**Hand-over note: drive set for small teaching robots**

I visited a maker of moulded toy parts. It wants a small geared DC motor with a push-on wheel, sold as a set to schools and hobby builders. The wheel is packed loose and fitted by hand. One unit must serve either side of a robot, so it needs a shaft end on both sides.

**Volume:** 1,000,000 sets a year.

**Performance**
- 3 to 6 V DC, reduction 1:48, about 200 rpm unloaded at 6 V.
- 78 mN m at stall and 15 mN m without a break. The robot's driver cuts a stall off within five seconds.
- At least 0.6 m/s unloaded at 6 V.
- Each wheel carries 5 N in running, and 25 N standing when a hand leans on the robot.

**Room and mass**
- Gear motor: at most 80 mm long, 25 mm high and 26 mm along the axle, shaft ends not counted.
- At least 20 mm of floor clearance under it.
- Wheel: at most 80 mm across and 34 mm wide, hub included.
- Set: at most 75 g.

**It must fit what customers own**
- Wheels for a 5.4 mm shaft with two flats, 3.7 mm across and 8.5 mm long.
- Brackets with two M3 screws right through the unit, 17.5 mm apart and 20.5 mm behind the shaft; a hole for a 4 mm locating stub, 11.5 mm behind the shaft; and a fixing tab with a 2.8 mm hole, 13.6 mm ahead of it. The bracket lies flat on the unit's side.

**Use:** indoors, on floors and carpet. Users solder their own leads on.

**The maker's limits:** it can't cut gears or wind motors. Assembly is by hand at benches, without glue.

---

## What the wheel asks of the motor

The output needs 78 mN m at stall and about 200 rpm unloaded, at 1:48. With 5% lost in each of four meshes, the motor must give 78 / (48 × 0.95⁴) = 2 mN m at stall and 9,600 rpm. A bought 130-frame motor does that, drawing 1.5 A at stall and 0.2 A unloaded.

At 15 mN m it draws 0.2 + 1.3 × 15/78 = 0.45 A. Its winding is 6 V / 1.5 A = 4 Ω, so it heats with 0.45² × 4 = 0.8 W. At half the stall torque that is 0.85² × 4 = 2.9 W inside a plastic neck, so higher torques are for starts and bumps only.

The hardest load on the structure is the hand on the robot: 25 N in the wheel's middle plane, about 18 mm outside the case.

## Getting 1:48 into the length of a thumb

A motor parallel to the axle is out: can, cap and rear boss take 26.8 mm before any gear, and the limit is 26. The motor must lie across the axle.

A worm would turn the corner in one stage. But the torque target needs 81% efficiency, and a single-start worm loses about half. A face gear turns the corner instead, followed by three spur stages.

Spread over separate axes in a row, these stages would add two more centre distances of 11.5 mm, and 70 mm would become 93. So the train is folded onto two cross axes. The crown gear and second gear spin on a fixed pin. The first gear idles on the output shaft's own axis, beside the output gear. The ratio is 28/9 × 36/9 × 30/16 × 31/15 = 48.2.

The bracket's locating stub stands 11.5 mm behind the shaft. With module 0.5 and 46 teeth in a pair, or 45 with profile shift, the centre distance is also 11.5 mm, so the stub sits on the pin's axis. That helps: between the second gear's thrust boss and the cover's 1.2 mm wall only 0.6 mm remains for a blind seat. The stub gives the pin 2.2 mm of engagement.

## Teeth that can be moulded

All gears are acetal, injection moulded. The nine-tooth pinions have a profile shift of 0.5 or more against undercut. Teeth are longer than standard, because a moulded box has play. The output mesh is loaded most: 78 N mm / 7.75 mm = 10 N on a 2.6 mm face, about 26 MPa at the root with a form factor of 0.3. Acetal yields at about 60 MPa and bears that for the seconds a stall lasts.

The crown gear, the two compound gears and the output gear each have three pin gates, sunk in wells, so no gate pip rubs.

## A plastic shaft with a steel core

The wheel needs a 5.4 mm shaft, but the first gear must turn around it. A 5.4 mm shaft right through would leave 0.7 mm of wall under that gear's pinion teeth. A thin acetal shaft of 2.4 mm would see about 280 MPa under the hand load and break.

So the shaft is two acetal ends on a 2 mm square rod of hard-drawn spring wire. One end is moulded with the output gear. Where the rod leaves that end, the far bearing's 31 N acts on a lever of 12.1 mm. On the diagonal that gives 31 × 12.1 / 0.96 mm³ = 390 MPa, against more than 1,500 MPa of tensile strength. The square carries the torque. The rod bottoms in both sockets, so its length of 31 mm sets the end play.

The shaft ends run directly in the greased housing. The nearer bearing takes 56 N: 56 / (5.4 × 2.95) = 3.5 MPa standing. With 5 N on the wheel it is 0.7 MPa.

## A case that opens in a straight pull

Both halves are ABS, moulded without slides, with walls of 1.2 mm round the gears and about 1 mm in the neck. The seam lies on the motor's axis, so each half forms half the neck. Each has a hook for the motor's strap, and a slit under the barb lets the core form its underside. Four pegs align the halves, and two 2 × 14 tapping screws close them. The screw heads lie 0.14 mm below the face on which the bracket bears.

## Holding the motor

The motor's nose centres in the bulkhead and its flats stop it turning. Ribs in the neck take up the play across the flats, which holds the pinion's depth in the crown gear. A strap of soft PVC, die-cut from 1 mm sheet, pulls the motor forward. It lies across both solder tabs, where a bare metal clip would short them. It presses with an estimated 8 N, still to be tested.

There are no cables. The two tabs take the user's leads. Unhook the strap to solder them, as PVC melts.

## Wheel size

A 60 mm wheel leaves 30 − 11.2 = 18.8 mm under the case, which is too little. An 80 mm wheel fills its whole allowance and drops the stall pull below 2 N. At 70 mm the clearance is 23.8 mm and the pull 78 / 35 = 2.2 N.

The rim is ABS, with two slides in its mould for the tyre's seat. The tyre is hollow natural rubber, moulded with four slides for the tread and stripped off its core. The hub stands 4.2 mm past the tyre, so that the tyre clears the strap's hooks.

## Assembly and service

Everything stacks into the base from one side, with journals, pin, rod and teeth greased on the way:

1. Pin.
2. Collared shaft end with its rod.
3. Crown, first and second gears.
4. Output gear, pressed onto the rod.
5. Cover and two screws.

The motor, with its pinion pressed on, slides into the neck, and the strap snaps over the hooks. The tyre is stretched onto the rim. To change a motor, unhook the strap. With the strap off, two screws open the train.

## Check against the brief

- **Volume:** not shown yet. Plastic and rubber pieces are moulded or die-cut, and steel ones are cut wire or bought. The numbers of mould cavities and benches must still be worked out.
- **Ratio and speed:** ratio met, 48.2; speed 9,600 / 48.2 = 199 rpm, less the train's drag. That drag and running at 3 V are to be tested.
- **Stall torque:** 78 mN m by calculation; the motor's torque and the mesh losses are to be tested. Nothing is spare, so a shortfall needs a stronger motor. Five seconds' stall puts 45 J into 1.5 g of copper, a rise of at most 78 K; repeated stalls are to be tested.
- **Lasting torque:** 15 mN m at 0.8 W in the winding; the neck's temperature is to be tested.
- **Road speed:** met by calculation, π × 0.07 × 199 / 60 = 0.73 m/s against 0.6, which leaves 18% for drag.
- **5 N running:** to be tested for wear. The journals' 17 N in all, at a friction of 0.1 and a radius of 2.7 mm, takes about 5 of the 15 mN m.
- **Carpet:** not shown. The other 10 mN m give a lasting pull of 10 / 35 = 0.29 N a wheel; if carpet drags more, the motor must be stronger.
- **25 N standing:** bearing and rod hold by calculation, at 3.5 MPa of about 40 for ABS and 390 MPa of 1,500. The rim and the acetal under its hub are to be tested.
- **Gear motor size:** met, 70 × 22.4 × 22.8 mm of 80 × 25 × 26, over tab, motor shaft, hooks and stub.
- **Floor clearance:** 23.8 mm with the tyre unloaded. How far the hollow tyre sags is to be tested.
- **Wheel size:** met, 70 mm of 80 across and 30.2 mm of 34 wide.
- **Mass:** met, 64 g of 75.
- **Shaft and bracket:** sizes met, with a flatted end on each side and 3.1 mm holes for the M3 screws. The shaft has its full 5.4 and 3.7 mm where the flats begin; draft takes 0.15 mm off both at the tip. The bracket must end ahead of the strap's hook, which stands 0.8 mm past the face it lies on. On the wheel's side only about 4.6 mm lies between case and tyre for bracket and screw heads. The maker must still say whether customers' brackets keep to both; if not, hook or hub must change.
- **Wheel fitted by hand:** to be tested. Crush ribs along the whole shaft would take an estimated 60 N, and moulding scatter could take that from 20 to 100 N, which is hard for a child at the top end. So the ribs in the hub start 4.5 mm in and grip over 3.7 mm instead of 7.5. That halves the push to about 30 N, or 10 to 50 N with the scatter. Trials must show that a child can push on the tightest wheel and that the loosest still stays on.
- **Bench assembly without glue, no gear cutting or winding:** met.

Three weak spots stay open. The first gear idles on the rod's rounded corners and relies on grease; if its bore wears in trials, the rod must be round there. The crown gear's pinion and the first gear have the least overlap, an estimated contact ratio of 1.12 with all play taken up; if samples run rough, the play must shrink. Both case screws sit at the motor end, so only pegs hold the nose, unless the user puts a screw through the fixing tab. If it gapes under the 25 N, it needs its own screw.

design.py (build123d, millimetres) builds the pieces and their assembly, and ends with product, the parts list, where each made piece names the folder of its shop programs. Its other words: bodies: what moves as one, the first standing still; joins: how the copies of a body hold; joints: a tree, each at 0 in the pose drawn; flexible: thin and springy; couples: gears, screws, belts and cables; cables: drawn only; order: each copy with the way it comes from, and how far; show: about six seconds of the product at work; beside: lies by the product; part_of: the larger machine; yearly: how many are made in a year; spec: the ratings, loads, sizes and flows of such a product; drives: what moves each axis. Part 1 of 2:

FILE: design.py
"""Hobby robot drive: a 1:48 right-angle gear motor for 3 to 6 V, with its push-on wheel lying beside it."""

from copy import deepcopy
from math import acos, atan2, cos, degrees, dist, pi, radians, sin, sqrt, tan

from build123d import *


# The gearbox is laid out with X from the output axis toward the motor, Y across and Z along the output shaft; z = 0 is the seam.

# Housing
DRAFT, POCKET_DRAFT = 0.6, 10
WALL = 1.2
CASE_WIDTH = 22.4
BASE_DEPTH = 8.6
COVER_DEPTH = 10.1
NOSE_X = -CASE_WIDTH / 2
BULKHEAD_X = 25.6
NECK_END_X = 37
NECK_R = 11.25
NECK_FLAT = BASE_DEPTH
CORNER_R = 4.5
EDGE_R, ROOT_BLEND = 0.4, 0.3
TAB_LENGTH, TAB_WIDTH, TAB_HALF = 4.6, 5, 1.4
TAB_HOLE_X, TAB_HOLE_D = -13.6, 2.8
MOUNT_X, MOUNT_PITCH, MOUNT_D = 20.5, 17.5, 3.1  # TT gear motor bracket: two M3 screws, which pass at the least moulded size
MOUNT_BOSS_D = 5.4
STUB_D, STUB_HEIGHT = 4, 1.8  # locates the gearbox in its bracket
SCREW_X, SCREW_PITCH = 23.2, 12
SCREW_D, SCREW_LENGTH, SCREW_HEAD_D, SCREW_HEAD_HEIGHT = 2, 14, 3.8, 1.66
SCREW_BOSS_D, SCREW_CLEAR_D, SCREW_PILOT_D = 4.2, 2.2, 1.6
SCREW_RECESS_D, SCREW_RECESS_DEPTH = 4, 1.8  # the heads lie under the face that the bracket bears on
SCREW_PAD_D = 6
NOSE_PEG_X, NOSE_PEG_PITCH, REAR_PEG_X, REAR_PEG_PITCH = -8.5, 17, 23.9, 18.4
PEG_D, PEG_LENGTH, PEG_POST_D = 1.8, 2, 2.8
SOCKET_POST_D = 4
CORNER_HOLE_D = 1.4  # the rear pegs' sockets open through the cover
HOOK_X, HOOK_LENGTH, HOOK_WIDTH, HOOK_HEIGHT = 30.9, 2.2, 5, 2.3
BARB_REACH, BARB_THICK, HOOK_END_R = 0.7, 1.1, 0.9
SLIT_LENGTH, SLIT_WIDTH = 2, 5.6
NECK_RIB_PITCH, NECK_RIB_R, NECK_RIB_RAMP = 9, 0.25, 1.5

# Fits; round ones are on the diameter
RUN_PLAY = 0.08  # gears on steel
JOURNAL_PLAY = 0.14  # shaft ends in the housing
NECK_PLAY = 0.2  # motor can in the neck, where ribs take it up across the flats
SEAT_PLAY = 0.1  # motor nose, pin, pegs and wheel socket
LIGHT_PRESS = 0.02  # the ribs that centre pin, pegs and motor can
PINION_PRESS, PINION_CRUSH, PINION_RIBS = 0.01, 0.14, 3  # its bore, and the ribs that still grip when that comes out 0.1 too wide: 1% of strain in all
ROD_PRESS, ROD_PLAY = 0.04, 0.02  # the rod between a stub's thick sides, and between the thin walls under its flats
SEAT_RIBS, SEAT_RIB_R = 4, 0.12
CROWN_END_PLAY, END_PLAY = 0.05, 0.1  # above the crown gear, and above the second gear
SHAFT_END_PLAY, IDLER_END_PLAY = 0.15, 0.2  # at each end of the output shaft and of the first gear
LENGTH_ROOM = 0.4  # beyond the ends of the pin and the pegs
LEAD_IN = 0.3

# Gear train, greased on teeth, pin, rod and journals: 28/9 x 36/9 x 30/16 x 31/15 = 48.2.
# Each gear is (teeth, profile shift, tip diameter, root diameter). The teeth are longer than standard, for the play of a moulded box:
# the contact ratios are 1.26, 1.39, 1.70 and 1.66, and still 1.17, 1.12, 1.38 and 1.45 with every play taken up.
MODULE, PRESSURE_ANGLE = 0.5, 20
BACKLASH, ROOT_ROUND = 0.1, 0.15
CENTRES = 11.5
MOTOR_PINION = (9, 0.5, 5.8, 3.4)
CROWN_TEETH = 28
CROWN_PINION = (9, 0.55, 5.9, 3.5)
FIRST_WHEEL = (36, -0.05, 19.2, 16.7)
FIRST_PINION = (16, 0.3, 9.4, 6.85)
SECOND_WHEEL = (30, -0.3, 15.85, 13.3)
SECOND_PINION = (15, 0.3, 8.85, 6.35)
OUTPUT_WHEEL = (31, -0.3, 16.35, 13.8)
CROWN_INNER_R, CROWN_OUTER_R = 6.9, 7.8
CROWN_BACKLASH = 0.22  # it stays open when the crown gear is lifted through all its end play

# Levels along the cross axes, from the seam
CROWN_BACK_Z, CROWN_WEB_Z, CROWN_ROOT_Z, CROWN_TIP_Z, CROWN_PINION_Z = -4.6, -3.3, -3.15, -1.95, 1
COLLAR_Z, COLLAR_TOP_Z = -4.85, -3.3
FIRST_WHEEL_Z, FIRST_TOP_Z = -1.1, 5
SECOND_WHEEL_Z, SECOND_TOP_Z = 3.3, 8.2
OUTPUT_WHEEL_Z, OUTPUT_WEB_Z, OUTPUT_SHOULDER_Z, OUTPUT_FACE = 5.4, 6.6, 6.7, 2.6
WHEEL_FACE = 1.7
CROWN_HUB_D, ROD_HUB_D, OUTPUT_HUB_D = 3.4, 5, 4
PIN_BOSS_D, BEARING_BOSS_D = 4.4, 7.8

GATES, GATE_D, GATE_PIP, WELL_D, WELL_DEPTH = 3, 0.6, 0.25, 1.4, 0.4
WEB_GATE_R, FIRST_GATE_R, OUTPUT_GATE_R = 4.2, 2.4, 3.2

# Pin, rod and output shaft
PIN_D, PIN_LENGTH, PIN_FOOT_Z = 2, 18, -7.5
ROD_SIDE, ROD_DIAGONAL, ROD_LENGTH, ROD_FOOT_Z = 2, 2.4, 31, -14.8  # hard-drawn wire, sized by its die across flats and corners
ROD_CORNER_R = (ROD_SIDE * sqrt(2) - ROD_DIAGONAL) / (2 * sqrt(2) - 2)
WIRE_CHAMFER = 0.2
SHAFT_D, SHAFT_FLATS = 5.4, 3.7  # TT wheel shaft
JOURNAL_PROUD, FLATS_LENGTH = 0.6, 8.5
SHAFT_DRAFT, SHAFT_BLEND = 0.5, 0.2
SHAFT_HOLE_D, SHAFT_HOLE_DEPTH, VENT_D = 1.9, 1.9, 0.8
COLLAR_D, COLLAR_FLATS = 6.8, 5.9
WEB_R, WEB_GROOVE_R, WEB_GROOVE_WIDTH, WEB_GROOVE_DEPTH, WEB_GROOVE_ARC = 5.7, 4.8, 1, 0.3, 130
OUTPUT_ANGLE = 25

# Motor, 130 frame (FA-130): its shaft points along +Z from the front face, and X is square to its flats
MOTOR_D, MOTOR_FLATS, CAN_LENGTH, MOTOR_LENGTH = 20.1, 15.1, 20, 25
CAN_WALL, CAN_EDGE_R = 0.6, 1.2
MOTOR_NOSE_D, MOTOR_NOSE_LENGTH = 6.15, 1.7
CAP_BOSS_D, CAP_BOSS_LENGTH, CAP_EDGE_R, CAP_WALL = 9.6, 1.8, 1.4, 1.6
NOTCH_WIDTH, NOTCH_DEPTH = 4.4, 1.8
CAN_TAB_WIDTH, CAN_TAB_REACH = 2.2, 1.3
CAP_GROOVE_WIDTH, CAP_GROOVE_DEPTH = 3.4, 1.6
FLUTE_ANGLE, FLUTE_R, FLUTE_DEPTH = 66, 2.5, 0.3
HOLDER_X, HOLDER_WIDTH, HOLDER_LENGTH = 9.2, 8, 4.2
TERMINAL_Y, TERMINAL_Z, TERMINAL_WIDTH, TERMINAL_THICK, TERMINAL_HOLE_D = 7, -21.8, 3, 0.25, 1.2
MOTOR_SHAFT_D, MOTOR_SHAFT_FRONT, MOTOR_SHAFT_REAR = 2, 8.4, -28.6
MOTOR_PINION_LENGTH = 5
MAGNET_Z, MAGNET_LENGTH, MAGNET_BORE, MAGNET_ARC = -2.5, 12, 13.4, 120
CORE_Z, CORE_LENGTH, CORE_D, CORE_HUB_D = -4.5, 8, 12.8, 4.4
POLES, POLE_WIDTH, SHOE_THICK, SHOE_GAP = 3, 1.8, 0.9, 1.8
COIL_FROM, COIL_TO, COIL_BUILD = 2.2, 4.8, 1.5
COMMUTATOR_D, COMMUTATOR_Z, COMMUTATOR_LENGTH = 3.8, -18.4, 5
RISER_D, RISER_LENGTH = 6, 2.2
SPACER_D, SPACER_LENGTH = 3.6, 0.8
BUSH_LENGTH = 1.8

# Motor strap: soft clear PVC sheet, 90 Shore A
STRAP_THICK, STRAP_WIDTH, STRAP_PAD_D, STRAP_HOLE_D = 1, 7.6, 14.5, 5
STRAP_END_WIDTH, STRAP_END_LENGTH, STRAP_TIP = 10, 8.8, 2.5
STRAP_WINDOW_LENGTH, STRAP_WINDOW_WIDTH = 3.8, 5.4
STRAP_CAP_X, STRAP_CAP_BEND_R = -7.3, 2.8  # taut over the cap's corner
STRAP_HOLDER_X, STRAP_HOLDER_BEND_R = 9.5, 4.6  # and over the brush holder
STRAP_HOOK_STRETCH, STRAP_BACK_STRETCH = 0.8, 0.4  # drawn this far into each hook and into the motor's back: it holds the motor forward with about 8 N

# Wheel: Z along its axis, from the outer face to the hub
TYRE_R, TYRE_WIDTH = 35, 26
TREAD_DEPTH, TREAD_PITCHES, CROSS_GROOVE, BLOCK_DRAFT = 0.9, 30, 1.4, 15
CROWN_R = 24  # the tread's curve across the tyre
SHOULDER, TREAD_EDGE = 11.6, 12.2  # from the middle plane
TREAD_ROWS = [(0.8, 3.8), (4.9, 7.5), (8.5, SHOULDER)]  # each row's edges, from the middle plane
TREAD_LEADS = [(0, 0), (4.35, -1.3), (8, -0.3), (TREAD_EDGE, 0.9)]  # a cross groove: from the middle plane, and round the tyre
SIDEWALL_CREST_R = 28.4
TYRE_WALL = 1.8
BEAD_WIDTH, BEAD_STRETCH, BEAD_HEEL_R = 2.2, 0.6, 26  # the bore is 2.5% under its seat
LINING_CREST_R, LINING_EDGE, SIDEWALL = 27.4, 10.1, 2.1
LIP_R, LIP_Z, LIP_THICK = 25.5, 0.2, 1.3
LIP_FACE_R, LIP_STEP_R, LIP_LEDGE_R, LIP_STEP = 24.3, 24, 23.3, 0.5
OUTER_LIP_R = 23
BARREL_R, BARREL_MOUTH_R, BARREL_FOOT_R = 23.9, 22.7, 22.3
BEAD_RIB_R, BEAD_RIB_THICK = 25, 1
RING_R, RING_Z, RING_TOP_Z, RING_BLEND_R = 20.6, 2.2, 3.8, 1
SPOKES, SPOKE_TIP_WIDTH, SPOKE_TAPER, WINDOW_R, SPOKE_TOP_Z = 5, 6, 10, 4.5, 3
SPOKE_Z, SPOKE_FLAT_R, SPOKE_TIP_R, SPOKE_TIP_Z = LIP_Z, 10.5, 22, 1.2
DIMPLE_R, DIMPLE_D, DIMPLE_FLOOR_Z = 16.5, 1.4, 0.8
RIB_THICK, RIB_HUB_Z, RIB_TOP_Z = 0.9, 10.2, 14.2
EJECTOR_R, EJECTOR_D = 18, 2.1
HUB_TOP_R, HUB_FOOT_R, HUB_TOP_Z = 6.8, 7, 30.2
HUB_COLLAR_R, HUB_COLLAR_FOOT_R, HUB_COLLAR_Z = 8.3, 8.5, 11
DISH_MOUTH_R, DISH_WAIST_R, DISH_R, DISH_Z = 8.5, 7, 6.7, 8.5
CAP_R, CAP_FOOT_R, CAP_Z = 4.2, 4.4, 6.5
STUD_R, STUD_D, STUD_HEIGHT = 5.5, 1.2, 1
SOCKET_GRIP, SOCKET_MOUTH_D, SOCKET_LEAD_IN = 3.6, 5.7, 1.3  # TT wheel shaft: a light push fit, across the crush ribs on the socket's flats
SOCKET_RIB_PITCH, SOCKET_RIB_R, SOCKET_RIB_START, SOCKET_FLOOR_Z = 2.4, 0.1, 4.5, 9  # the ribs start this far in, which halves the push
WHEEL_AT, WHEEL_ANGLE, TYRE_ANGLE = (70.5, 21), 120, -1

FOOT = (Align.CENTER, Align.CENTER, Align.MIN)


def slope(angle):
    return tan(radians(angle))


def polar(r, angle):
    return r * cos(angle), r * sin(angle)


def pair(x, pitch):
    return [(x, pitch / 2), (x, -pitch / 2)]


PEGS = pair(NOSE_PEG_X, NOSE_PEG_PITCH) + pair(REAR_PEG_X, REAR_PEG_PITCH)


def taper_pin(d, start, end, draft=DRAFT, flare=0):
    """A round boss or core pin on the Z axis: d across at start, thinner toward end. A flare at start blends a boss or leads into a hole."""
    way = 1 if end > start else -1
    root = [(d / 2 + flare, start), (d / 2, start + way * flare)] if flare else [(d / 2, start)]
    with BuildPart() as pin:
        with BuildSketch(Plane.XZ):
            with BuildLine():
                Polyline((0, start), *root, (d / 2 - (abs(end - start) - flare) * slope(draft), end), (0, end), close=True)
            make_face()
        revolve(axis=Axis.Z)
    return pin.part


def ribbed_seat(d, mouth, end, play=SEAT_PLAY, crush=LIGHT_PRESS, ribs=SEAT_RIBS):
    """The core of a seat for a pin of diameter d, with ribs along it that the lead-in ramps."""
    with BuildPart() as seat:
        with BuildSketch(Plane.XY.offset(mouth)):
            Circle((d + play) / 2)
            with PolarLocations((d - crush) / 2 + SEAT_RIB_R, ribs):
                Circle(SEAT_RIB_R, mode=Mode.SUBTRACT)
        extrude(amount=end - mouth, dir=(0, 0, 1))
        add(taper_pin(d + play + 2 * LEAD_IN, mouth, mouth + 2 * LEAD_IN, 45))
    return seat.part


def journal(start, face_z, play, flare):
    """The round part of a shaft end, or with play its bearing, out through the housing's face; both have the same draft."""
    end = face_z + JOURNAL_PROUD
    return taper_pin(SHAFT_D + play + 2 * (end - start - flare) * slope(SHAFT_DRAFT), start, end, SHAFT_DRAFT, flare)


def flatted(d, flats):
    """A circle with two flats square to X."""
    with BuildSketch() as section:
        Circle(d / 2)
        Rectangle(flats, 2 * d, mode=Mode.INTERSECT)
    return section.sketch


def corners(section, *points):
    return [section.vertices().sort_by_distance(point)[0] for point in points]


def at_level(z, sketch):
    return Pos(0, 0, z) * sketch


# Housing: each half is built from the seam toward +Z


def case_plan(inset):
    with BuildSketch() as plan:
        with Locations(((NOSE_X + BULKHEAD_X) / 2, 0)):
            Rectangle(BULKHEAD_X - NOSE_X - 2 * inset, CASE_WIDTH - 2 * inset)
        fillet(plan.vertices().group_by(Axis.X)[0], CORNER_R - inset)
    return plan.sketch


def housing_skin(depth):
    """Gear case, motor neck and nose tab as one solid."""
    with BuildPart() as neck:
        with BuildSketch():
            with Locations((NECK_END_X, 0)):
                Rectangle(NECK_END_X - MOUNT_X, CASE_WIDTH, align=(Align.MAX, Align.CENTER))
        extrude(amount=NECK_FLAT, taper=DRAFT)
        with BuildSketch(Plane.YZ):
            Circle(NECK_R)
        extrude(amount=NECK_END_X + 1, mode=Mode.INTERSECT)
    with BuildPart() as skin:
        extrude(case_plan(0), amount=depth, taper=DRAFT)
        fillet(skin.faces().sort_by(Axis.Z)[-1].edges().sort_by(Axis.X)[:-1], EDGE_R)
        add(neck.part)
        with BuildSketch() as tab:
            with Locations((NOSE_X - TAB_LENGTH, 0)):
                Rectangle(TAB_LENGTH + WALL / 2, TAB_WIDTH, align=(Align.MIN, Align.CENTER))
            fillet(tab.vertices().group_by(Axis.X)[0], EDGE_R)
        extrude(amount=TAB_HALF, taper=DRAFT)
    return skin.part


def gear_room(depth, pin_boss_top, bearing_boss_top, nose_post_d, screw_recess):
    """The hollow of a half, less the bosses and posts that stand in it."""
    floor = depth - WALL
    with BuildPart() as room:
        extrude(case_plan(WALL), amount=floor, taper=DRAFT)
        fillet(room.faces().sort_by(Axis.Z)[-1].edges(), EDGE_R)
        posts = [(MOUNT_X, MOUNT_PITCH, MOUNT_BOSS_D), (SCREW_X, SCREW_PITCH, SCREW_BOSS_D), (REAR_PEG_X, REAR_PEG_PITCH, SOCKET_POST_D), (NOSE_PEG_X, NOSE_PEG_PITCH, nose_post_d)]
        for x, pitch, d in posts:
            with Locations(*pair(x, pitch)):
                add(taper_pin(d, depth, -1), mode=Mode.SUBTRACT)
        if screw_recess:
            with Locations(*pair(SCREW_X, SCREW_PITCH)):
                add(taper_pin(SCREW_PAD_D, depth, floor - screw_recess), mode=Mode.SUBTRACT)
        add(taper_pin(BEARING_BOSS_D, floor, bearing_boss_top, flare=ROOT_BLEND), mode=Mode.SUBTRACT)
        with Locations((CENTRES, 0)):
            add(taper_pin(PIN_BOSS_D, floor, pin_boss_top, flare=ROOT_BLEND), mode=Mode.SUBTRACT)
    return room.part


def motor_cradle():
    """Seat for the 130 motor: its nose in the bulkhead, its can in the neck, on two ramped ribs that hold the pinion's depth in the crown gear."""
    flat = (MOTOR_FLATS + NECK_PLAY) / 2
    with BuildPart() as rib:
        with BuildSketch():
            Polygon((BULKHEAD_X - WALL, 0), (NECK_END_X - LEAD_IN, 0), (NECK_END_X - LEAD_IN - NECK_RIB_RAMP, NECK_RIB_R), (BULKHEAD_X - WALL, NECK_RIB_R), align=None)
        revolve(axis=Axis.X)
    with BuildPart() as cradle:
        with BuildSketch(Plane.YZ):
            add(flatted(MOTOR_D + NECK_PLAY, 2 * flat), rotation=90)
        extrude(amount=NECK_END_X + 1)
        with BuildSketch(Plane.YZ.offset(NECK_END_X - LEAD_IN)):
            add(flatted(MOTOR_D + NECK_PLAY, 2 * flat), rotation=90)
        extrude(amount=LEAD_IN + 0.1, taper=-30)
        split(bisect_by=Plane((BULKHEAD_X, 0, flat), z_dir=(1, 0, -slope(DRAFT))))
        with Locations((0, 0, (MOTOR_FLATS - LIGHT_PRESS) / 2 + NECK_RIB_R)):
            with Locations(*pair(0, NECK_RIB_PITCH)):
                add(rib.part, mode=Mode.SUBTRACT)
        add(taper_pin(MOTOR_NOSE_D + SEAT_PLAY, BULKHEAD_X, BULKHEAD_X - WALL - 1, 0, LEAD_IN), rotation=(0, 90, 0))
    return cradle.part


def strap_hook():
    """A barb toward the gearbox, a ramp behind it, and rounded ends."""
    top = NECK_FLAT + HOOK_HEIGHT
    with BuildPart() as hook:
        with BuildSketch(Plane.XZ) as side:
            with BuildLine():
                Polyline(
                    (HOOK_X, NECK_FLAT), (HOOK_X + HOOK_LENGTH, NECK_FLAT), (HOOK_X + HOOK_LENGTH, top - BARB_REACH), (HOOK_X + HOOK_LENGTH - BARB_REACH, top),
                    (HOOK_X - BARB_REACH, top), (HOOK_X - BARB_REACH, top - BARB_THICK), (HOOK_X, top - BARB_THICK), close=True)
            make_face()
            fillet(side.vertices().sort_by(Axis.Y)[-3:], BARB_REACH)
        extrude(amount=HOOK_WIDTH / 2, both=True)
        with BuildSketch(Plane.YZ):
            RectangleRounded(HOOK_WIDTH, 2 * top, HOOK_END_R)
        extrude(amount=NECK_END_X, mode=Mode.INTERSECT)
    return hook.part


def housing_half(depth, pin_boss_top, bearing_boss_top, nose_post_d, screw_recess=0):
    """What base and cover have in common."""
    with BuildPart() as half:
        add(housing_skin(depth))
        add(gear_room(depth, pin_boss_top, bearing_boss_top, nose_post_d, screw_recess), mode=Mode.SUBTRACT)
        add(motor_cradle(), mode=Mode.SUBTRACT)
        # Bearing of the shaft end
        add(journal(bearing_boss_top, depth, JOURNAL_PLAY, LEAD_IN), mode=Mode.SUBTRACT)
        # Mounting holes
        with Locations(*pair(MOUNT_X, MOUNT_PITCH)):
            add(taper_pin(MOUNT_D, depth, 0, -DRAFT), mode=Mode.SUBTRACT)
        with Locations((TAB_HOLE_X, 0)):
            Cylinder(TAB_HOLE_D / 2, TAB_HALF, align=FOOT, mode=Mode.SUBTRACT)
        # Strap hook, and the slit through which its barb is moulded
        add(strap_hook())
        with Locations((HOOK_X, 0, 0)):
            Box(SLIT_LENGTH, SLIT_WIDTH, NECK_FLAT, align=(Align.MAX, Align.CENTER, Align.MIN), mode=Mode.SUBTRACT)
    return half.part


def post_core():
    """Cores a rear peg's post out from the base's outer face."""
    return taper_pin(PEG_D, BASE_DEPTH, WALL)


def pilot_relief():
    """Opens a screw's pilot hole through the base's outer face, so that the screw can't bottom."""
    return taper_pin(SCREW_D, BASE_DEPTH, BASE_DEPTH - WALL)


def make_housing_base():
    pin_boss_top = -CROWN_BACK_Z  # the motor pinion presses the crown gear onto this boss, which sets their mesh
    with BuildPart() as peg:
        Cylinder(PEG_D / 2, PEG_LENGTH, align=(Align.CENTER, Align.CENTER, Align.MAX))
        chamfer(peg.edges().sort_by(Axis.Z)[0], LEAD_IN)
    with BuildPart() as base:
        add(housing_half(BASE_DEPTH, pin_boss_top, -COLLAR_Z + SHAFT_END_PLAY, PEG_POST_D))
        with Locations(*PEGS):
            add(peg.part)
        with Locations((CENTRES, 0)):
            add(ribbed_seat(PIN_D, pin_boss_top, -PIN_FOOT_Z), mode=Mode.SUBTRACT)
        with Locations(*pair(SCREW_X, SCREW_PITCH)):
            add(taper_pin(SCREW_PILOT_D, 0, BASE_DEPTH - WALL, 0, LEAD_IN), mode=Mode.SUBTRACT)
            add(pilot_relief(), mode=Mode.SUBTRACT)
        with Locations(*pair(REAR_PEG_X, REAR_PEG_PITCH)):
            add(post_core(), mode=Mode.SUBTRACT)
    return base.part


def make_housing_cover():
    boss_top = SECOND_TOP_Z + END_PLAY
    screw_seat = COVER_DEPTH - SCREW_RECESS_DEPTH
    with BuildPart() as cover:
        add(housing_half(COVER_DEPTH, boss_top, OUTPUT_SHOULDER_Z + SHAFT_END_PLAY, SOCKET_POST_D, SCREW_RECESS_DEPTH))
        # Locating stub; the pin's seat reaches into it
        with Locations((CENTRES, 0)):
            add(taper_pin(STUB_D, COVER_DEPTH, COVER_DEPTH + STUB_HEIGHT))
        fillet(cover.faces().sort_by(Axis.Z)[-1].edges(), EDGE_R)
        with Locations((CENTRES, 0)):
            add(ribbed_seat(PIN_D, boss_top, PIN_FOOT_Z + PIN_LENGTH + LENGTH_ROOM), mode=Mode.SUBTRACT)
        with Locations(*PEGS):
            # Ribbed where it centres the peg, and drafted beyond to core the post out
            add(ribbed_seat(PEG_D, 0, PEG_LENGTH + LENGTH_ROOM), mode=Mode.SUBTRACT)
            add(taper_pin(PEG_D - SEAT_PLAY, PEG_LENGTH + LENGTH_ROOM, COVER_DEPTH - WALL), mode=Mode.SUBTRACT)
        with Locations(*pair(REAR_PEG_X, REAR_PEG_PITCH)):
            add(taper_pin(CORNER_HOLE_D, COVER_DEPTH - WALL, COVER_DEPTH, 0), mode=Mode.SUBTRACT)
        with Locations(*pair(SCREW_X, SCREW_PITCH)):
            add(taper_pin(SCREW_CLEAR_D, screw_seat, 0, -DRAFT), mode=Mode.SUBTRACT)
            add(taper_pin(SCREW_RECESS_D, screw_seat, COVER_DEPTH, 0), mode=Mode.SUBTRACT)
    return cover.part


def make_housing_screw():
    """Pan-head tapping screw with a cross recess."""
    r, head_r = SCREW_D / 2, SCREW_HEAD_D / 2
    with BuildPart() as screw:
        with BuildSketch(Plane.XZ):
            with BuildLine():
                Polyline((0.7 * head_r, SCREW_HEAD_HEIGHT), (0, SCREW_HEAD_HEIGHT), (0, -SCREW_LENGTH), (0.2 * r, -SCREW_LENGTH),
                         (r, 0.8 * SCREW_D - SCREW_LENGTH), (r, 0), (head_r, 0), (head_r, SCREW_D / 2))
                TangentArc((head_r, SCREW_D / 2), (0.7 * head_r, SCREW_HEAD_HEIGHT), tangent=(0, 1))
            make_face()
        revolve(axis=Axis.Z)
        for plane in (Plane.XZ, Plane.YZ):
            with BuildSketch(plane):
                with Locations((0, SCREW_HEAD_HEIGHT)):
                    Trapezoid(1.1 * SCREW_D, r, 50, rotation=180, align=(Align.CENTER, Align.MIN))
            extrude(amount=r / 4, both=True, mode=Mode.SUBTRACT)
    return screw.part


# Gear train


def involute(angle):
    return tan(angle) - angle


def half_tooth(gear, r):
    """Half the angle that a tooth takes up at radius r; each gear of a pair gives half the backlash."""
    teeth, shift, *_ = gear
    base_r = MODULE * teeth / 2 * cos(radians(PRESSURE_ANGLE))
    thickness = MODULE * (pi / 2 + 2 * shift * slope(PRESSURE_ANGLE)) - BACKLASH / 2
    return thickness / (MODULE * teeth) + involute(radians(PRESSURE_ANGLE)) - involute(acos(min(base_r / r, 1)))


def gear_outline(gear):
    """Involute spur gear with round roots and a tooth on +X."""
    teeth, _, tip_d, root_d = gear
    root_r = root_d / 2
    foot_r = root_r + ROOT_ROUND
    flank_r = max(MODULE * teeth / 2 * cos(radians(PRESSURE_ANGLE)), foot_r)
    radii = [flank_r + (tip_d / 2 - flank_r) * (k / 4) ** 1.5 for k in range(5)]
    rising, falling = ([polar(r, side * half_tooth(gear, r)) for r in radii] for side in (-1, 1))
    foot, pitch = half_tooth(gear, foot_r), 2 * pi / teeth
    with BuildLine() as tooth:
        Spline(*rising)
        ThreePointArc(rising[-1], (tip_d / 2, 0), falling[-1])
        Spline(*falling)
        if flank_r > foot_r:
            Line(polar(foot_r, -foot), rising[0])
            Line(falling[0], polar(foot_r, foot))
        ThreePointArc(polar(foot_r, foot), polar(root_r, pitch / 2), polar(foot_r, pitch - foot))
    with BuildSketch() as outline:
        make_face([place * edge for place in PolarLocations(0, teeth) for edge in tooth.edges()])
    return outline.sketch


def crown_gap():
    """One tooth space of the face gear: at each radius, the rack that rolls with the motor pinion there."""
    base_r = MODULE * MOTOR_PINION[0] / 2 * cos(radians(PRESSURE_ANGLE))
    with BuildPart() as gap:
        for r in (CROWN_INNER_R - 0.15, (CROWN_INNER_R + CROWN_OUTER_R) / 2, CROWN_OUTER_R + 0.05):
            rolling_r = r * MOTOR_PINION[0] / CROWN_TEETH
            lean = tan(acos(base_r / rolling_r))
            levels = (CROWN_ROOT_Z, CROWN_TIP_Z + 0.05)
            low, high = ((rolling_r * half_tooth(MOTOR_PINION, rolling_r) + (z + rolling_r) * lean + CROWN_BACKLASH / 2, z) for z in levels)
            with BuildSketch(Plane.YZ.offset(r)):
                Polygon(low, high, (-high[0], high[1]), (-low[0], low[1]), align=None)
        loft()
    return gap.part


def running_bore(d, foot, top):
    """A bore with a lead-in at the end that goes on first."""
    return taper_pin(d + RUN_PLAY, foot, top, 0, LEAD_IN)


def gate_places(r):
    return [polar(r, pi / 2 + 2 * pi * k / GATES) for k in range(GATES)]


def gate_wells(r, face_z, way):
    """The wells in a face that looks up (way = 1) or down (-1), each with the pip that its gate leaves."""
    floor_z = face_z - way * WELL_DEPTH
    with BuildPart() as wells:
        with Locations(*gate_places(r)):
            add(taper_pin(WELL_D, face_z, floor_z, POCKET_DRAFT))
            add(taper_pin(GATE_D, floor_z, floor_z + way * GATE_PIP, 0), mode=Mode.SUBTRACT)
    return wells.part


def make_motor_pinion():
    with BuildPart() as pinion:
        extrude(gear_outline(MOTOR_PINION), amount=MOTOR_PINION_LENGTH)
        # The tooth ends that slide into the crown gear are chamfered
        with BuildSketch(Plane.XZ):
            tip_r = MOTOR_PINION[2] / 2
            Polygon((tip_r - 2 * LEAD_IN, MOTOR_PINION_LENGTH), (tip_r + LEAD_IN, MOTOR_PINION_LENGTH - 3 * LEAD_IN), (tip_r + LEAD_IN, MOTOR_PINION_LENGTH), align=None)
        revolve(axis=Axis.Z, mode=Mode.SUBTRACT)
        # The crush ribs stand under teeth
        add(ribbed_seat(MOTOR_SHAFT_D, 0, MOTOR_PINION_LENGTH, -PINION_PRESS, PINION_CRUSH, PINION_RIBS), mode=Mode.SUBTRACT)
    return pinion.part


def make_crown_gear():
    """Its hub runs on up to the second gear, so that the long bore keeps the crown square to the pin."""
    top_z = SECOND_WHEEL_Z - CROWN_END_PLAY
    with BuildPart() as gear:
        with BuildSketch(Plane.XZ) as section:
            with BuildLine():
                Polyline((0, CROWN_BACK_Z), (CROWN_OUTER_R, CROWN_BACK_Z), (CROWN_OUTER_R, CROWN_TIP_Z), (CROWN_INNER_R, CROWN_TIP_Z),
                         (CROWN_INNER_R, CROWN_WEB_Z), (CROWN_HUB_D / 2, CROWN_WEB_Z), (CROWN_HUB_D / 2, top_z), (0, top_z), close=True)
            make_face()
            # The teeth lead the motor pinion in
            chamfer(corners(section, (CROWN_OUTER_R, CROWN_TIP_Z)), LEAD_IN)
        revolve(axis=Axis.Z)
        with PolarLocations(0, CROWN_TEETH):
            add(crown_gap(), mode=Mode.SUBTRACT)
        extrude(at_level(CROWN_WEB_Z, gear_outline(CROWN_PINION)), amount=CROWN_PINION_Z - CROWN_WEB_Z, dir=(0, 0, 1))
        add(running_bore(PIN_D, CROWN_BACK_Z, top_z), mode=Mode.SUBTRACT)
        add(gate_wells(WEB_GATE_R, CROWN_BACK_Z, -1), mode=Mode.SUBTRACT)
    return gear.part


def wheel_and_pinion(wheel, pinion, wheel_z, top_z):
    with BuildPart() as gear:
        extrude(at_level(wheel_z, gear_outline(wheel)), amount=WHEEL_FACE, dir=(0, 0, 1))
        extrude(at_level(wheel_z + WHEEL_FACE, gear_outline(pinion)), amount=top_z - wheel_z - WHEEL_FACE, dir=(0, 0, 1))
    return gear.part


def make_first_gear():
    hub_z = COLLAR_TOP_Z + IDLER_END_PLAY
    with BuildPart() as gear:
        add(wheel_and_pinion(FIRST_WHEEL, FIRST_PINION, FIRST_WHEEL_Z, FIRST_TOP_Z))
        add(taper_pin(ROD_HUB_D, FIRST_WHEEL_Z, hub_z, flare=ROOT_BLEND))
        add(running_bore(ROD_DIAGONAL, hub_z, FIRST_TOP_Z), mode=Mode.SUBTRACT)
        add(gate_wells(FIRST_GATE_R, FIRST_TOP_Z, 1), mode=Mode.SUBTRACT)
    return gear.part


def make_second_gear():
    with BuildPart() as gear:
        add(wheel_and_pinion(SECOND_WHEEL, SECOND_PINION, SECOND_WHEEL_Z, SECOND_TOP_Z))
        add(running_bore(PIN_D, SECOND_WHEEL_Z, SECOND_TOP_Z), mode=Mode.SUBTRACT)
        add(gate_wells(WEB_GATE_R, SECOND_WHEEL_Z, -1), mode=Mode.SUBTRACT)
    return gear.part


def shaft_stub(shoulder_z, face_z):
    """Journal and flatted end of the output shaft, from the shoulder inside the housing out through its face."""
    flats_z = face_z + JOURNAL_PROUD
    tip_z = flats_z + FLATS_LENGTH
    root, tip = (SHAFT_FLATS / 2, flats_z), (SHAFT_FLATS / 2 - FLATS_LENGTH * slope(SHAFT_DRAFT), tip_z)
    with BuildPart() as stub:
        add(taper_pin(SHAFT_D, flats_z, tip_z, SHAFT_DRAFT))
        with BuildSketch(Plane.XZ) as flats:
            Polygon(root, (SHAFT_D, flats_z), (SHAFT_D, tip_z), tip, align=None)
            fillet(corners(flats, root), ROOT_BLEND)
            mirror(about=Plane.YZ)
        extrude(amount=SHAFT_D, both=True, mode=Mode.SUBTRACT)
        chamfer(stub.faces().sort_by(Axis.Z)[-1].edges(), LEAD_IN)
        add(journal(shoulder_z, face_z, 0, SHAFT_BLEND))
        add(taper_pin(SHAFT_HOLE_D, tip_z, tip_z - SHAFT_HOLE_DEPTH, 0), mode=Mode.SUBTRACT)
    return stub.part


def rod_socket(mouth_z, floor_z, face_z):
    """Square socket with a lead-in. It grips only between the stub's two thick sides, which leaves 14 MPa in the thin walls under the flats.
    A vent leads from its floor into the hole in the tip."""
    width, height, corner = ROD_SIDE + ROD_PLAY, ROD_SIDE - ROD_PRESS, ROD_CORNER_R - ROD_PRESS
    with BuildPart() as socket:
        with BuildSketch(Plane.XY.offset(mouth_z)):
            RectangleRounded(width, height, corner)
        extrude(amount=floor_z - mouth_z)
        for depth, flare in ((0, LEAD_IN), (LEAD_IN, 0)):
            with BuildSketch(Plane.XY.offset(mouth_z + depth)):
                RectangleRounded(width + 2 * flare, height + 2 * flare, corner + flare)
        loft()
        add(taper_pin(VENT_D, floor_z, face_z + JOURNAL_PROUD + FLATS_LENGTH - SHAFT_HOLE_DEPTH, 0))
    return socket.part


# The rod runs on under the wheel's seat and bottoms in both sockets: its length sets the end play of the first gear and of the shaft.
SHAFT_END_SOCKET = (-COLLAR_TOP_Z, -ROD_FOOT_Z, BASE_DEPTH)
OUTPUT_SOCKET = (FIRST_TOP_Z + IDLER_END_PLAY, ROD_FOOT_Z + ROD_LENGTH, COVER_DEPTH)


def make_output_gear():
    with BuildPart() as gear:
        extrude(at_level(OUTPUT_WHEEL_Z, gear_outline(OUTPUT_WHEEL)), amount=OUTPUT_FACE, dir=(0, 0, 1))
        add(taper_pin(OUTPUT_HUB_D, OUTPUT_WHEEL_Z, OUTPUT_SOCKET[0], 0))
        # The web is sunk, so that the cover's bearing reaches into the wheel, and has two curved grooves
        add(taper_pin(2 * WEB_R, OUTPUT_WHEEL_Z + OUTPUT_FACE, OUTPUT_WEB_Z, POCKET_DRAFT), mode=Mode.SUBTRACT)
        with BuildSketch(Plane.XY.offset(OUTPUT_WEB_Z)):
            for middle in (0, 180):
                with BuildLine(mode=Mode.PRIVATE):
                    path = CenterArc((0, 0), WEB_GROOVE_R, middle - WEB_GROOVE_ARC / 2, WEB_GROOVE_ARC)
                SlotArc(path, WEB_GROOVE_WIDTH)
        extrude(amount=WEB_GROOVE_DEPTH, dir=(0, 0, -1), mode=Mode.SUBTRACT)
        add(taper_pin(COLLAR_D, OUTPUT_WEB_Z, OUTPUT_SHOULDER_Z, 0))
        add(shaft_stub(OUTPUT_SHOULDER_Z, COVER_DEPTH))
        add(rod_socket(*OUTPUT_SOCKET), mode=Mode.SUBTRACT)
        add(gate_wells(OUTPUT_GATE_R, OUTPUT_WHEEL_Z, -1), mode=Mode.SUBTRACT)
    return gear.part


def make_shaft_end():
    """Built toward +Z, like the base in which it runs. The collar is gated on one of its flats, where the pip clears the crown gear."""
    with BuildPart() as end:
        with BuildSketch(Plane.XY.offset(-COLLAR_TOP_Z)):
            add(flatted(COLLAR_D, COLLAR_FLATS), rotation=90)
        extrude(amount=COLLAR_TOP_Z - COLLAR_Z)
        add(shaft_stub(-COLLAR_Z, BASE_DEPTH))
        add(rod_socket(*SHAFT_END_SOCKET), mode=Mode.SUBTRACT)
    return end.part


def make_output_rod():
    with BuildPart() as rod:
        with BuildSketch():
            RectangleRounded(ROD_SIDE, ROD_SIDE, ROD_CORNER_R)
        extrude(amount=ROD_LENGTH)
        chamfer(rod.faces().filter_by(Axis.Z).edges(), WIRE_CHAMFER)
    return rod.part


def make_gear_pin():
    with BuildPart() as pin:
        Cylinder(PIN_D / 2, PIN_LENGTH, align=FOOT)
        chamfer(pin.edges().filter_by(GeomType.CIRCLE), WIRE_CHAMFER)
    return pin.part


# Motor: bought as one unit


def can_section(inset=0):
    return flatted(MOTOR_D - 2 * inset, MOTOR_FLATS - 2 * inset)


def make_motor_can():
    notch_z = NOTCH_DEPTH - CAN_LENGTH
    with BuildPart() as hollow:
        extrude(at_level(-CAN_WALL, can_section(CAN_WALL)), amount=-CAN_LENGTH)
        fillet(hollow.faces().sort_by(Axis.Z)[-1].edges(), CAN_EDGE_R - CAN_WALL)
        add(taper_pin(MOTOR_NOSE_D - 2 * CAN_WALL, -CAN_WALL, MOTOR_NOSE_LENGTH - CAN_WALL, 0))
    with BuildPart() as can:
        extrude(can_section(), amount=-CAN_LENGTH)
        fillet(can.faces().sort_by(Axis.Z)[-1].edges(), CAN_EDGE_R)
        Cylinder(MOTOR_NOSE_D / 2, MOTOR_NOSE_LENGTH, align=FOOT)
        fillet(can.faces().sort_by(Axis.Z)[-1].edges(), EDGE_R)
        add(hollow.part, mode=Mode.SUBTRACT)
        Cylinder(MOTOR_SHAFT_D / 2 + LEAD_IN, MOTOR_NOSE_LENGTH, align=FOOT, mode=Mode.SUBTRACT)
        # A notch in each round side keys the cap, and the tab left in it is bent in
        with BuildSketch(Plane.XY.offset(notch_z)):
            Rectangle(NOTCH_WIDTH, 2 * MOTOR_D)
        extrude(amount=-NOTCH_DEPTH, mode=Mode.SUBTRACT)
        with BuildSketch(Plane.XY.offset(notch_z)):
            Circle(MOTOR_D / 2)
            Rectangle(CAN_TAB_WIDTH, 2 * MOTOR_D, mode=Mode.INTERSECT)
            Rectangle(MOTOR_D, MOTOR_D - 2 * CAN_TAB_REACH, mode=Mode.SUBTRACT)
        extrude(amount=-CAN_WALL)
    return can.part


def make_motor_terminal():
    """Solder tab and leaf brush in one strip; the second is the same, turned over."""
    y, t = COMMUTATOR_D / 2, TERMINAL_THICK
    with BuildPart() as terminal:
        with BuildSketch():
            with BuildLine():
                Polyline((-y, y), (HOLDER_X + t, y), (HOLDER_X + t, TERMINAL_Y), (HOLDER_X, TERMINAL_Y), (HOLDER_X, y + t), (-y, y + t), close=True)
            make_face()
        extrude(amount=TERMINAL_WIDTH / 2, both=True)
        fillet(terminal.edges().filter_by(Axis.X).group_by(Axis.Y)[-1], TERMINAL_WIDTH / 4)
        with BuildSketch(Plane.YZ.offset(HOLDER_X)):
            with Locations((TERMINAL_Y - TERMINAL_WIDTH / 2, 0)):
                Circle(TERMINAL_HOLE_D / 2)
        extrude(amount=t, mode=Mode.SUBTRACT)
    return terminal.part


TERMINAL_PLACES = [Location((0, 0, TERMINAL_Z), (turn, 0, 0)) for turn in (0, 180)]


def make_motor_cap():
    plug_z = NOTCH_DEPTH - CAN_LENGTH
    with BuildPart() as cap:
        extrude(at_level(-CAN_LENGTH, can_section()), amount=CAN_LENGTH - MOTOR_LENGTH)
        fillet(cap.faces().sort_by(Axis.Z)[0].edges(), CAP_EDGE_R)
        add(taper_pin(CAP_BOSS_D, -MOTOR_LENGTH, -MOTOR_LENGTH - CAP_BOSS_LENGTH, 0))
        fillet(cap.faces().sort_by(Axis.Z)[0].edges(), EDGE_R)
        # Plug and keys
        with BuildSketch(Plane.XY.offset(plug_z)):
            Circle(MOTOR_D / 2)
            Rectangle(NOTCH_WIDTH, 2 * MOTOR_D, mode=Mode.INTERSECT)
            add(can_section(CAN_WALL))
        extrude(amount=-NOTCH_DEPTH)
        # Grooves for the can's tabs
        with BuildSketch(Plane.XY.offset(plug_z)):
            Rectangle(CAN_TAB_WIDTH, 2 * MOTOR_D)
            Rectangle(MOTOR_D, MOTOR_D - 2 * CAN_TAB_REACH, mode=Mode.SUBTRACT)
        extrude(amount=-MOTOR_LENGTH, mode=Mode.SUBTRACT)
        # Behind the can they are wide and round, with a shallow flute beside each
        with BuildSketch(Plane.XY.offset(-CAN_LENGTH)):
            with Locations(*pair(0, MOTOR_D + CAP_GROOVE_WIDTH - 2 * CAP_GROOVE_DEPTH)):
                Circle(CAP_GROOVE_WIDTH / 2)
            with Locations(*[polar(MOTOR_D / 2 + FLUTE_R - FLUTE_DEPTH, radians(side * FLUTE_ANGLE)) for side in (1, -1)]):
                Circle(FLUTE_R)
        extrude(amount=-MOTOR_LENGTH, mode=Mode.SUBTRACT)
        # Brush holder
        with Locations((0, 0, -CAN_LENGTH)):
            Box(HOLDER_X, HOLDER_WIDTH, HOLDER_LENGTH, align=(Align.MIN, Align.CENTER, Align.MAX))
        fillet(cap.faces().sort_by(Axis.X)[-1].edges().sort_by(Axis.Z)[0], 2 * EDGE_R)
        extrude(at_level(plug_z, can_section(CAN_WALL + CAP_WALL)), amount=CAP_WALL - MOTOR_LENGTH - plug_z - LEAD_IN, mode=Mode.SUBTRACT)
        with Locations(*TERMINAL_PLACES):
            add(make_motor_terminal(), mode=Mode.SUBTRACT)
        add(taper_pin(MOTOR_SHAFT_D + SEAT_PLAY / 2, plug_z, MOTOR_SHAFT_REAR, 0), mode=Mode.SUBTRACT)
    return cap.part


def make_motor_bush():
    with BuildPart() as bush:
        with BuildSketch(Plane.XY.offset(MOTOR_NOSE_LENGTH - CAN_WALL)):
            Circle(MOTOR_NOSE_D / 2 - CAN_WALL)
            Circle((MOTOR_SHAFT_D + SEAT_PLAY / 2) / 2, mode=Mode.SUBTRACT)
        extrude(amount=-BUSH_LENGTH)
    return bush.part


def make_motor_magnet():
    with BuildPart() as magnet:
        with BuildSketch(Plane.XY.offset(MAGNET_Z)):
            add(can_section(CAN_WALL))
            Circle(MAGNET_BORE / 2, mode=Mode.SUBTRACT)
            with Locations((0, MAGNET_BORE / 2 * cos(radians(MAGNET_ARC / 2)))):
                Rectangle(MOTOR_D, MOTOR_D, align=(Align.CENTER, Align.MIN), mode=Mode.INTERSECT)
        extrude(amount=-MAGNET_LENGTH)
    return magnet.part


def make_magnet_spring():
    """A flat U that lies on one flat of the can and wedges the magnets apart."""
    span, thick = MAGNET_BORE * cos(radians(MAGNET_ARC / 2)), CAN_WALL / 2
    with BuildPart() as spring:
        with BuildSketch(Plane.YZ.offset(MOTOR_FLATS / 2 - CAN_WALL)):
            with Locations((0, MAGNET_Z - MAGNET_LENGTH)):
                SlotOverall(2 * MAGNET_LENGTH, span, rotation=90)
                SlotOverall(2 * (MAGNET_LENGTH - CAN_WALL), span - 2 * CAN_WALL, rotation=90, mode=Mode.SUBTRACT)
                Rectangle(MOTOR_D, MOTOR_D, align=(Align.CENTER, Align.MAX), mode=Mode.SUBTRACT)
        extrude(amount=-thick)
    return spring.part


def make_motor_shaft():
    with BuildPart() as shaft:
        add(taper_pin(MOTOR_SHAFT_D, MOTOR_SHAFT_REAR, MOTOR_SHAFT_FRONT, 0))
        chamfer(shaft.edges().filter_by(GeomType.CIRCLE), LEAD_IN)
    return shaft.part


def make_thrust_spacer():
    with BuildPart() as spacer:
        with BuildSketch(Plane.XY.offset(MOTOR_NOSE_LENGTH - CAN_WALL - BUSH_LENGTH - END_PLAY)):
            Circle(SPACER_D / 2)
            Circle(MOTOR_SHAFT_D / 2, mode=Mode.SUBTRACT)
        extrude(amount=-SPACER_LENGTH)
    return spacer.part


def make_rotor_core():
    with BuildPart() as core:
        with BuildSketch(Plane.XY.offset(CORE_Z)):
            Circle(CORE_D / 2)
            Circle(CORE_D / 2 - SHOE_THICK, mode=Mode.SUBTRACT)
            with PolarLocations(CORE_D / 2, POLES, 180 / POLES):
                Rectangle(4 * SHOE_THICK, SHOE_GAP, mode=Mode.SUBTRACT)
            with PolarLocations(0, POLES):
                Rectangle((CORE_D - SHOE_THICK) / 2, POLE_WIDTH, align=(Align.MIN, Align.CENTER))
            Circle(CORE_HUB_D / 2)
            Circle(MOTOR_SHAFT_D / 2, mode=Mode.SUBTRACT)
        extrude(amount=-CORE_LENGTH)
    return core.part


def make_rotor_coil():
    with BuildPart() as coil:
        with BuildSketch(Plane.YZ.offset(COIL_FROM)):
            with Locations((0, CORE_Z - CORE_LENGTH / 2)):
                RectangleRounded(POLE_WIDTH + 2 * COIL_BUILD, CORE_LENGTH + 2 * COIL_BUILD, COIL_BUILD)
                Rectangle(POLE_WIDTH, CORE_LENGTH, mode=Mode.SUBTRACT)
        extrude(amount=COIL_TO - COIL_FROM)
    return coil.part


def make_commutator():
    """Sleeve, riser ring and three segments."""
    with BuildPart() as commutator:
        add(taper_pin(COMMUTATOR_D, CORE_Z - CORE_LENGTH, COMMUTATOR_Z - COMMUTATOR_LENGTH, 0))
        add(taper_pin(RISER_D, COMMUTATOR_Z, COMMUTATOR_Z + RISER_LENGTH, 0))
        with BuildSketch(Plane.XY.offset(COMMUTATOR_Z)):
            with PolarLocations(COMMUTATOR_D / 2, POLES):
                Rectangle(CAN_WALL, TERMINAL_THICK)
        extrude(amount=-COMMUTATOR_LENGTH, mode=Mode.SUBTRACT)
        add(taper_pin(MOTOR_SHAFT_D, 0, MOTOR_SHAFT_REAR, 0), mode=Mode.SUBTRACT)
    return commutator.part


# Motor strap, in the motor's frame

STRAP_WINDOW_Z = BULKHEAD_X - HOOK_X - STRAP_HOOK_STRETCH
STRAP_BACK_Z = STRAP_BACK_STRETCH - MOTOR_LENGTH - CAP_BOSS_LENGTH
STRAP_TIP_Z = STRAP_WINDOW_Z + STRAP_TIP
# The corners of its inner face, from the base's hook over the neck's end and the motor's back to the cover's hook, and the radius of each bend
STRAP_PATH = [(-NECK_FLAT, STRAP_TIP_Z), (-NECK_FLAT, BULKHEAD_X - NECK_END_X), (STRAP_CAP_X, STRAP_BACK_Z), (STRAP_HOLDER_X, STRAP_BACK_Z), (NECK_FLAT, STRAP_TIP_Z)]
STRAP_RADII = [STRAP_CAP_BEND_R, STRAP_CAP_BEND_R, STRAP_HOLDER_BEND_R]


def strap_unrolled():
    """The flat strip's length, the x at which its middle lies on the motor's back, and each bend as (its middle from the strip's, angle, radius)."""
    legs = list(zip(STRAP_PATH, STRAP_PATH[1:]))
    headings = [atan2(b[1] - a[1], b[0] - a[0]) for a, b in legs]
    length, bends, leg_starts = 0, [], []
    for leg, before, after, r in zip(legs, headings, headings[1:], STRAP_RADII):
        turn = after - before
        setback, allowance = r * tan(turn / 2), turn * (r + STRAP_THICK / 2)
        leg_starts.append(length)
        length += dist(*leg) - setback
        bends.append((length + allowance / 2, degrees(turn), r))
        length += allowance - setback
    length += dist(*legs[-1])
    middle_x = STRAP_CAP_X + length / 2 - leg_starts[-1]
    return length, middle_x, [(at - length / 2, angle, r) for at, angle, r in bends]


def strap_side_view(out):
    """All that lies within the strap's inner face (out = 0) or its outer face."""
    with BuildSketch(Plane.XZ) as view:
        Polygon(*STRAP_PATH, align=None)
        for corner, r in zip(STRAP_PATH[1:], STRAP_RADII):
            fillet(corners(view, corner), r)
        if out:
            offset(amount=out, kind=Kind.INTERSECTION)
    return view.sketch

def make_motor_strap():
    """A flat strip with both ends alike, as it lies when stretched round the motor."""
    _, middle_x, _ = strap_unrolled()
    with BuildPart() as strap:
        with BuildSketch(Plane.XY.offset(STRAP_TIP_Z)):
            Rectangle(2 * MOTOR_D, STRAP_WIDTH)
            with Locations((middle_x, 0)):
                Circle(STRAP_PAD_D / 2)
                Circle(STRAP_HOLE_D / 2, mode=Mode.SUBTRACT)
        extrude(amount=-2 * MOTOR_LENGTH)
        with BuildSketch(Plane.YZ):
            with Locations((0, STRAP_TIP_Z - STRAP_END_LENGTH / 2)):
                RectangleRounded(STRAP_END_WIDTH, STRAP_END_LENGTH, STRAP_THICK)
        extrude(amount=MOTOR_D, both=True)
        with BuildSketch(Plane.YZ):
            with Locations((0, STRAP_WINDOW_Z)):
                RectangleRounded(STRAP_WINDOW_WIDTH, STRAP_WINDOW_LENGTH, STRAP_THICK / 2, align=(Align.CENTER, Align.MAX))
        extrude(amount=MOTOR_D, both=True, mode=Mode.SUBTRACT)
        extrude(strap_side_view(STRAP_THICK), amount=STRAP_PAD_D, both=True, mode=Mode.INTERSECT)
        extrude(strap_side_view(0), amount=STRAP_PAD_D, both=True, mode=Mode.SUBTRACT)
    return strap.part


# Wheel

MIDDLE_Z = TYRE_WIDTH / 2
BEAD_Z = LIP_Z + LIP_THICK


def across(point):
    """The same point of a section on the other side of the wheel's middle plane."""
    return point[0], TYRE_WIDTH - point[1]


def spoke_windows():
    """The five openings; a spoke lies on +X."""
    half = pi / SPOKES
    lean = slope(SPOKE_TAPER)
    apex_x = (SPOKE_TIP_WIDTH / 2 + RING_R * lean) / (tan(half) + lean)
    apex_r, flare = apex_x / cos(half), half + radians(SPOKE_TAPER)
    with BuildSketch() as window:
        Polygon((apex_r, 0), (LIP_R, -(LIP_R - apex_r) * tan(flare)), (LIP_R, (LIP_R - apex_r) * tan(flare)), align=None)
        fillet(window.vertices().sort_by(Axis.X)[0], WINDOW_R)
    with BuildSketch() as windows:
        with PolarLocations(0, SPOKES, degrees(half)):
            add(window.sketch)
    return windows.sketch


def rim_barrel():
    """Barrel with a stepped lip and a bead rib at each side, and the ring that the spokes join."""
    top_z, rib_z = TYRE_WIDTH - LIP_Z, BEAD_Z + BEAD_WIDTH
    seat = [(LIP_R, LIP_Z), (LIP_R, BEAD_Z), (BARREL_R, BEAD_Z), (BARREL_R, rib_z), (BEAD_RIB_R, rib_z),
            (BEAD_RIB_R, rib_z + BEAD_RIB_THICK), (BARREL_R, rib_z + BEAD_RIB_THICK + ROOT_BLEND)]
    mouth = [(LIP_FACE_R, top_z), (LIP_STEP_R, top_z - LIP_STEP), (LIP_LEDGE_R, top_z - LIP_STEP), (BARREL_MOUTH_R, top_z - LIP_THICK)]
    ring = [(BARREL_FOOT_R, RING_TOP_Z), (RING_R, RING_TOP_Z), (RING_R, RING_Z), (BARREL_FOOT_R, RING_Z), (OUTER_LIP_R, LIP_Z + LIP_STEP)]
    with BuildPart() as barrel:
        with BuildSketch(Plane.XZ) as section:
            with BuildLine():
                Polyline(*seat, *map(across, reversed(seat)), *mouth, *ring, across(mouth[1]), across(mouth[0]), close=True)
            make_face()
            fillet(corners(section, seat[0], across(seat[0]), mouth[-1], ring[1]), EDGE_R)
            fillet(corners(section, ring[0]), RING_BLEND_R)
        revolve(axis=Axis.Z)
    return barrel.part


def rim_star():
    """The stepped hub and the spokes, which are crowned and dimpled on the outer face, round a dished centre with a cap and five studs."""
    crown = [(SPOKE_FLAT_R, SPOKE_Z), (SPOKE_TIP_R, SPOKE_TIP_Z)]
    dish = [(DISH_MOUTH_R, SPOKE_Z), (DISH_WAIST_R, SPOKE_TOP_Z), (DISH_R, DISH_Z), (CAP_FOOT_R, DISH_Z), (CAP_R, CAP_Z), (0, CAP_Z)]
    hub = [(0, HUB_TOP_Z), (HUB_TOP_R, HUB_TOP_Z), (HUB_FOOT_R, HUB_COLLAR_Z), (HUB_COLLAR_R, HUB_COLLAR_Z), (HUB_COLLAR_FOOT_R, SPOKE_TOP_Z)]
    with BuildPart() as star:
        with BuildSketch(Plane.XZ) as section:
            with BuildLine():
                Polyline(crown[0], *dish, *hub, (BARREL_MOUTH_R, SPOKE_TOP_Z), (BARREL_MOUTH_R, RING_Z), crown[1])
                TangentArc(*crown, tangent=(1, 0))
            make_face()
            fillet(corners(section, *dish[:-1], *hub[1:]), ROOT_BLEND)
        revolve(axis=Axis.Z)
        extrude(spoke_windows(), amount=RING_TOP_Z, mode=Mode.SUBTRACT)
        with Locations((0, 0, DISH_Z)):
            with PolarLocations(STUD_R, SPOKES):
                add(taper_pin(STUD_D, 0, -STUD_HEIGHT))
        with PolarLocations(DIMPLE_R, SPOKES):
            add(taper_pin(DIMPLE_D, 0, DIMPLE_FLOOR_Z, POCKET_DRAFT), mode=Mode.SUBTRACT)
    return star.part


def rim_rib():
    """The rib behind a spoke, rising from the hub's collar to the barrel, with its ejector boss."""
    foot_z, inner_r = (RING_Z + SPOKE_TOP_Z) / 2, (HUB_FOOT_R + HUB_COLLAR_R) / 2
    with BuildPart() as rib:
        with BuildSketch(Plane.YZ):
            with Locations((0, foot_z)):
                Trapezoid(RIB_THICK + 2 * (RIB_TOP_Z - foot_z) * slope(DRAFT), RIB_TOP_Z - foot_z, 90 - DRAFT, align=(Align.CENTER, Align.MIN))
        extrude(amount=BARREL_R)
        with BuildSketch(Plane.XZ):
            Polygon((inner_r, 0), (BARREL_MOUTH_R, 0), (BARREL_MOUTH_R, RIB_TOP_Z), (EJECTOR_R, RIB_TOP_Z), (inner_r, RIB_HUB_Z), align=None)
        extrude(amount=EJECTOR_D, both=True, mode=Mode.INTERSECT)
        with Locations((EJECTOR_R, 0)):
            add(taper_pin(EJECTOR_D, RIB_TOP_Z, foot_z, -DRAFT))
    return rib.part


def wheel_socket():
    """Tapered like the TT shaft, whose outer half it grips by two crush ribs on each flat; it runs on past the shaft's tip to core the hub out."""
    with BuildPart() as socket:
        add(taper_pin(SHAFT_D + SEAT_PLAY, HUB_TOP_Z, SOCKET_FLOOR_Z, SHAFT_DRAFT))
        with BuildSketch(Plane.XY.offset(HUB_TOP_Z)):
            Rectangle(2 * SHAFT_D, SHAFT_FLATS + SEAT_PLAY)
        extrude(amount=SOCKET_FLOOR_Z - HUB_TOP_Z, taper=SHAFT_DRAFT, mode=Mode.INTERSECT)
        for side in (1, -1):
            with Locations(*[Location((x, side * (SOCKET_GRIP / 2 + SOCKET_RIB_R), HUB_TOP_Z), (-side * SHAFT_DRAFT, 0, 0)) * Pos(0, 0, -SOCKET_RIB_START) for x in (-SOCKET_RIB_PITCH / 2, SOCKET_RIB_PITCH / 2)]):
                Cylinder(SOCKET_RIB_R, HUB_TOP_Z, align=(Align.CENTER, Align.CENTER, Align.MAX), mode=Mode.SUBTRACT)
        add(taper_pin(SOCKET_MOUTH_D, HUB_TOP_Z, HUB_TOP_Z - SOCKET_LEAD_IN, 45))
    return socket.part


def make_rim():
    with BuildPart() as rim:
        add(rim_barrel())
        add(rim_star())
        with PolarLocations(0, SPOKES):
            add(rim_rib())
        add(wheel_socket(), mode=Mode.SUBTRACT)
    return rim.part


def tread_r(r, offset):
    """The radius, at that offset from the middle plane, of the layer of the tread that has radius r in the middle."""
    centre = TYRE_R - CROWN_R
    return centre + sqrt((r - centre) ** 2 - offset ** 2)


def crown_arc(r, half):
    return (tread_r(r, half), MIDDLE_Z - half), (r, MIDDLE_Z), (tread_r(r, half), MIDDLE_Z + half)


def tyre_section(filled=False):
    """The carcass, or with filled all that lies within its outer face."""
    tread = crown_arc(TYRE_R - TREAD_DEPTH, TREAD_EDGE)
    lining = crown_arc(TYRE_R - TREAD_DEPTH - TYRE_WALL, LINING_EDGE)
    bore_r, bead_top = BARREL_R - BEAD_STRETCH, BEAD_Z + BEAD_WIDTH
    with BuildSketch(Plane.XZ) as section:
        with BuildLine():
            ThreePointArc(*tread)
            for side in (tuple, across):
                TangentArc(side((SIDEWALL_CREST_R, 0)), side(tread[0]), tangent=(1, 0))
                TangentArc(side((SIDEWALL_CREST_R, 0)), side((LIP_R, LIP_Z + EDGE_R)), tangent=(-1, 0))
                Polyline(*map(side, [(LIP_R, LIP_Z + EDGE_R), (LIP_R, BEAD_Z), (bore_r, BEAD_Z)]))
                if not filled:
                    Polyline(*map(side, [(bore_r, BEAD_Z), (bore_r, bead_top), (BEAD_HEEL_R, bead_top), (LINING_CREST_R, SIDEWALL)]))
                    TangentArc(side((LINING_CREST_R, SIDEWALL)), side(lining[0]), tangent=(1, 0))
            if filled:
                Line((bore_r, BEAD_Z), across((bore_r, BEAD_Z)))
            else:
                ThreePointArc(*lining)
        make_face()
    return section.sketch


def tread_pitch():
    """The six blocks of one pitch: the rows as rings, cut to the zigzag strip between two cross grooves."""
    foot_r = TYRE_R - TREAD_DEPTH - ROOT_BLEND
    flare = (TYRE_R - foot_r) * slope(BLOCK_DRAFT)
    zigzag = [(side * offset, side * lead) for offset, lead in TREAD_LEADS for side in (1, -1)]
    left, right = [], []
    for offset, lead in sorted(set(zigzag)):
        half = pi * tread_r(foot_r, offset) / TREAD_PITCHES - CROSS_GROOVE / 2
        left.append((lead - half, MIDDLE_Z + offset))
        right.append((lead + half, MIDDLE_Z + offset))
    with BuildPart() as blocks:
        with BuildSketch(Plane.XZ):
            for near, far in TREAD_ROWS:
                for side in (1, -1):
                    top = [(tread_r(TYRE_R, offset), MIDDLE_Z + side * offset) for offset in (near, (near + far) / 2, far)]
                    feet = [(tread_r(foot_r, offset), MIDDLE_Z + side * offset) for offset in (near - flare, far + flare)]
                    with BuildLine():
                        ThreePointArc(*top)
                        Polyline(top[0], *feet, top[2])
                    make_face()
        revolve(axis=Axis.Z)
        with BuildSketch(Plane.YZ):
            Polygon(*right, *reversed(left), align=None)
        strip = extrude(amount=TYRE_R + 1, dir=(1, 0, 0), mode=Mode.PRIVATE)
        add(strip, rotation=(0, 0, 180), mode=Mode.INTERSECT)
    return blocks.part
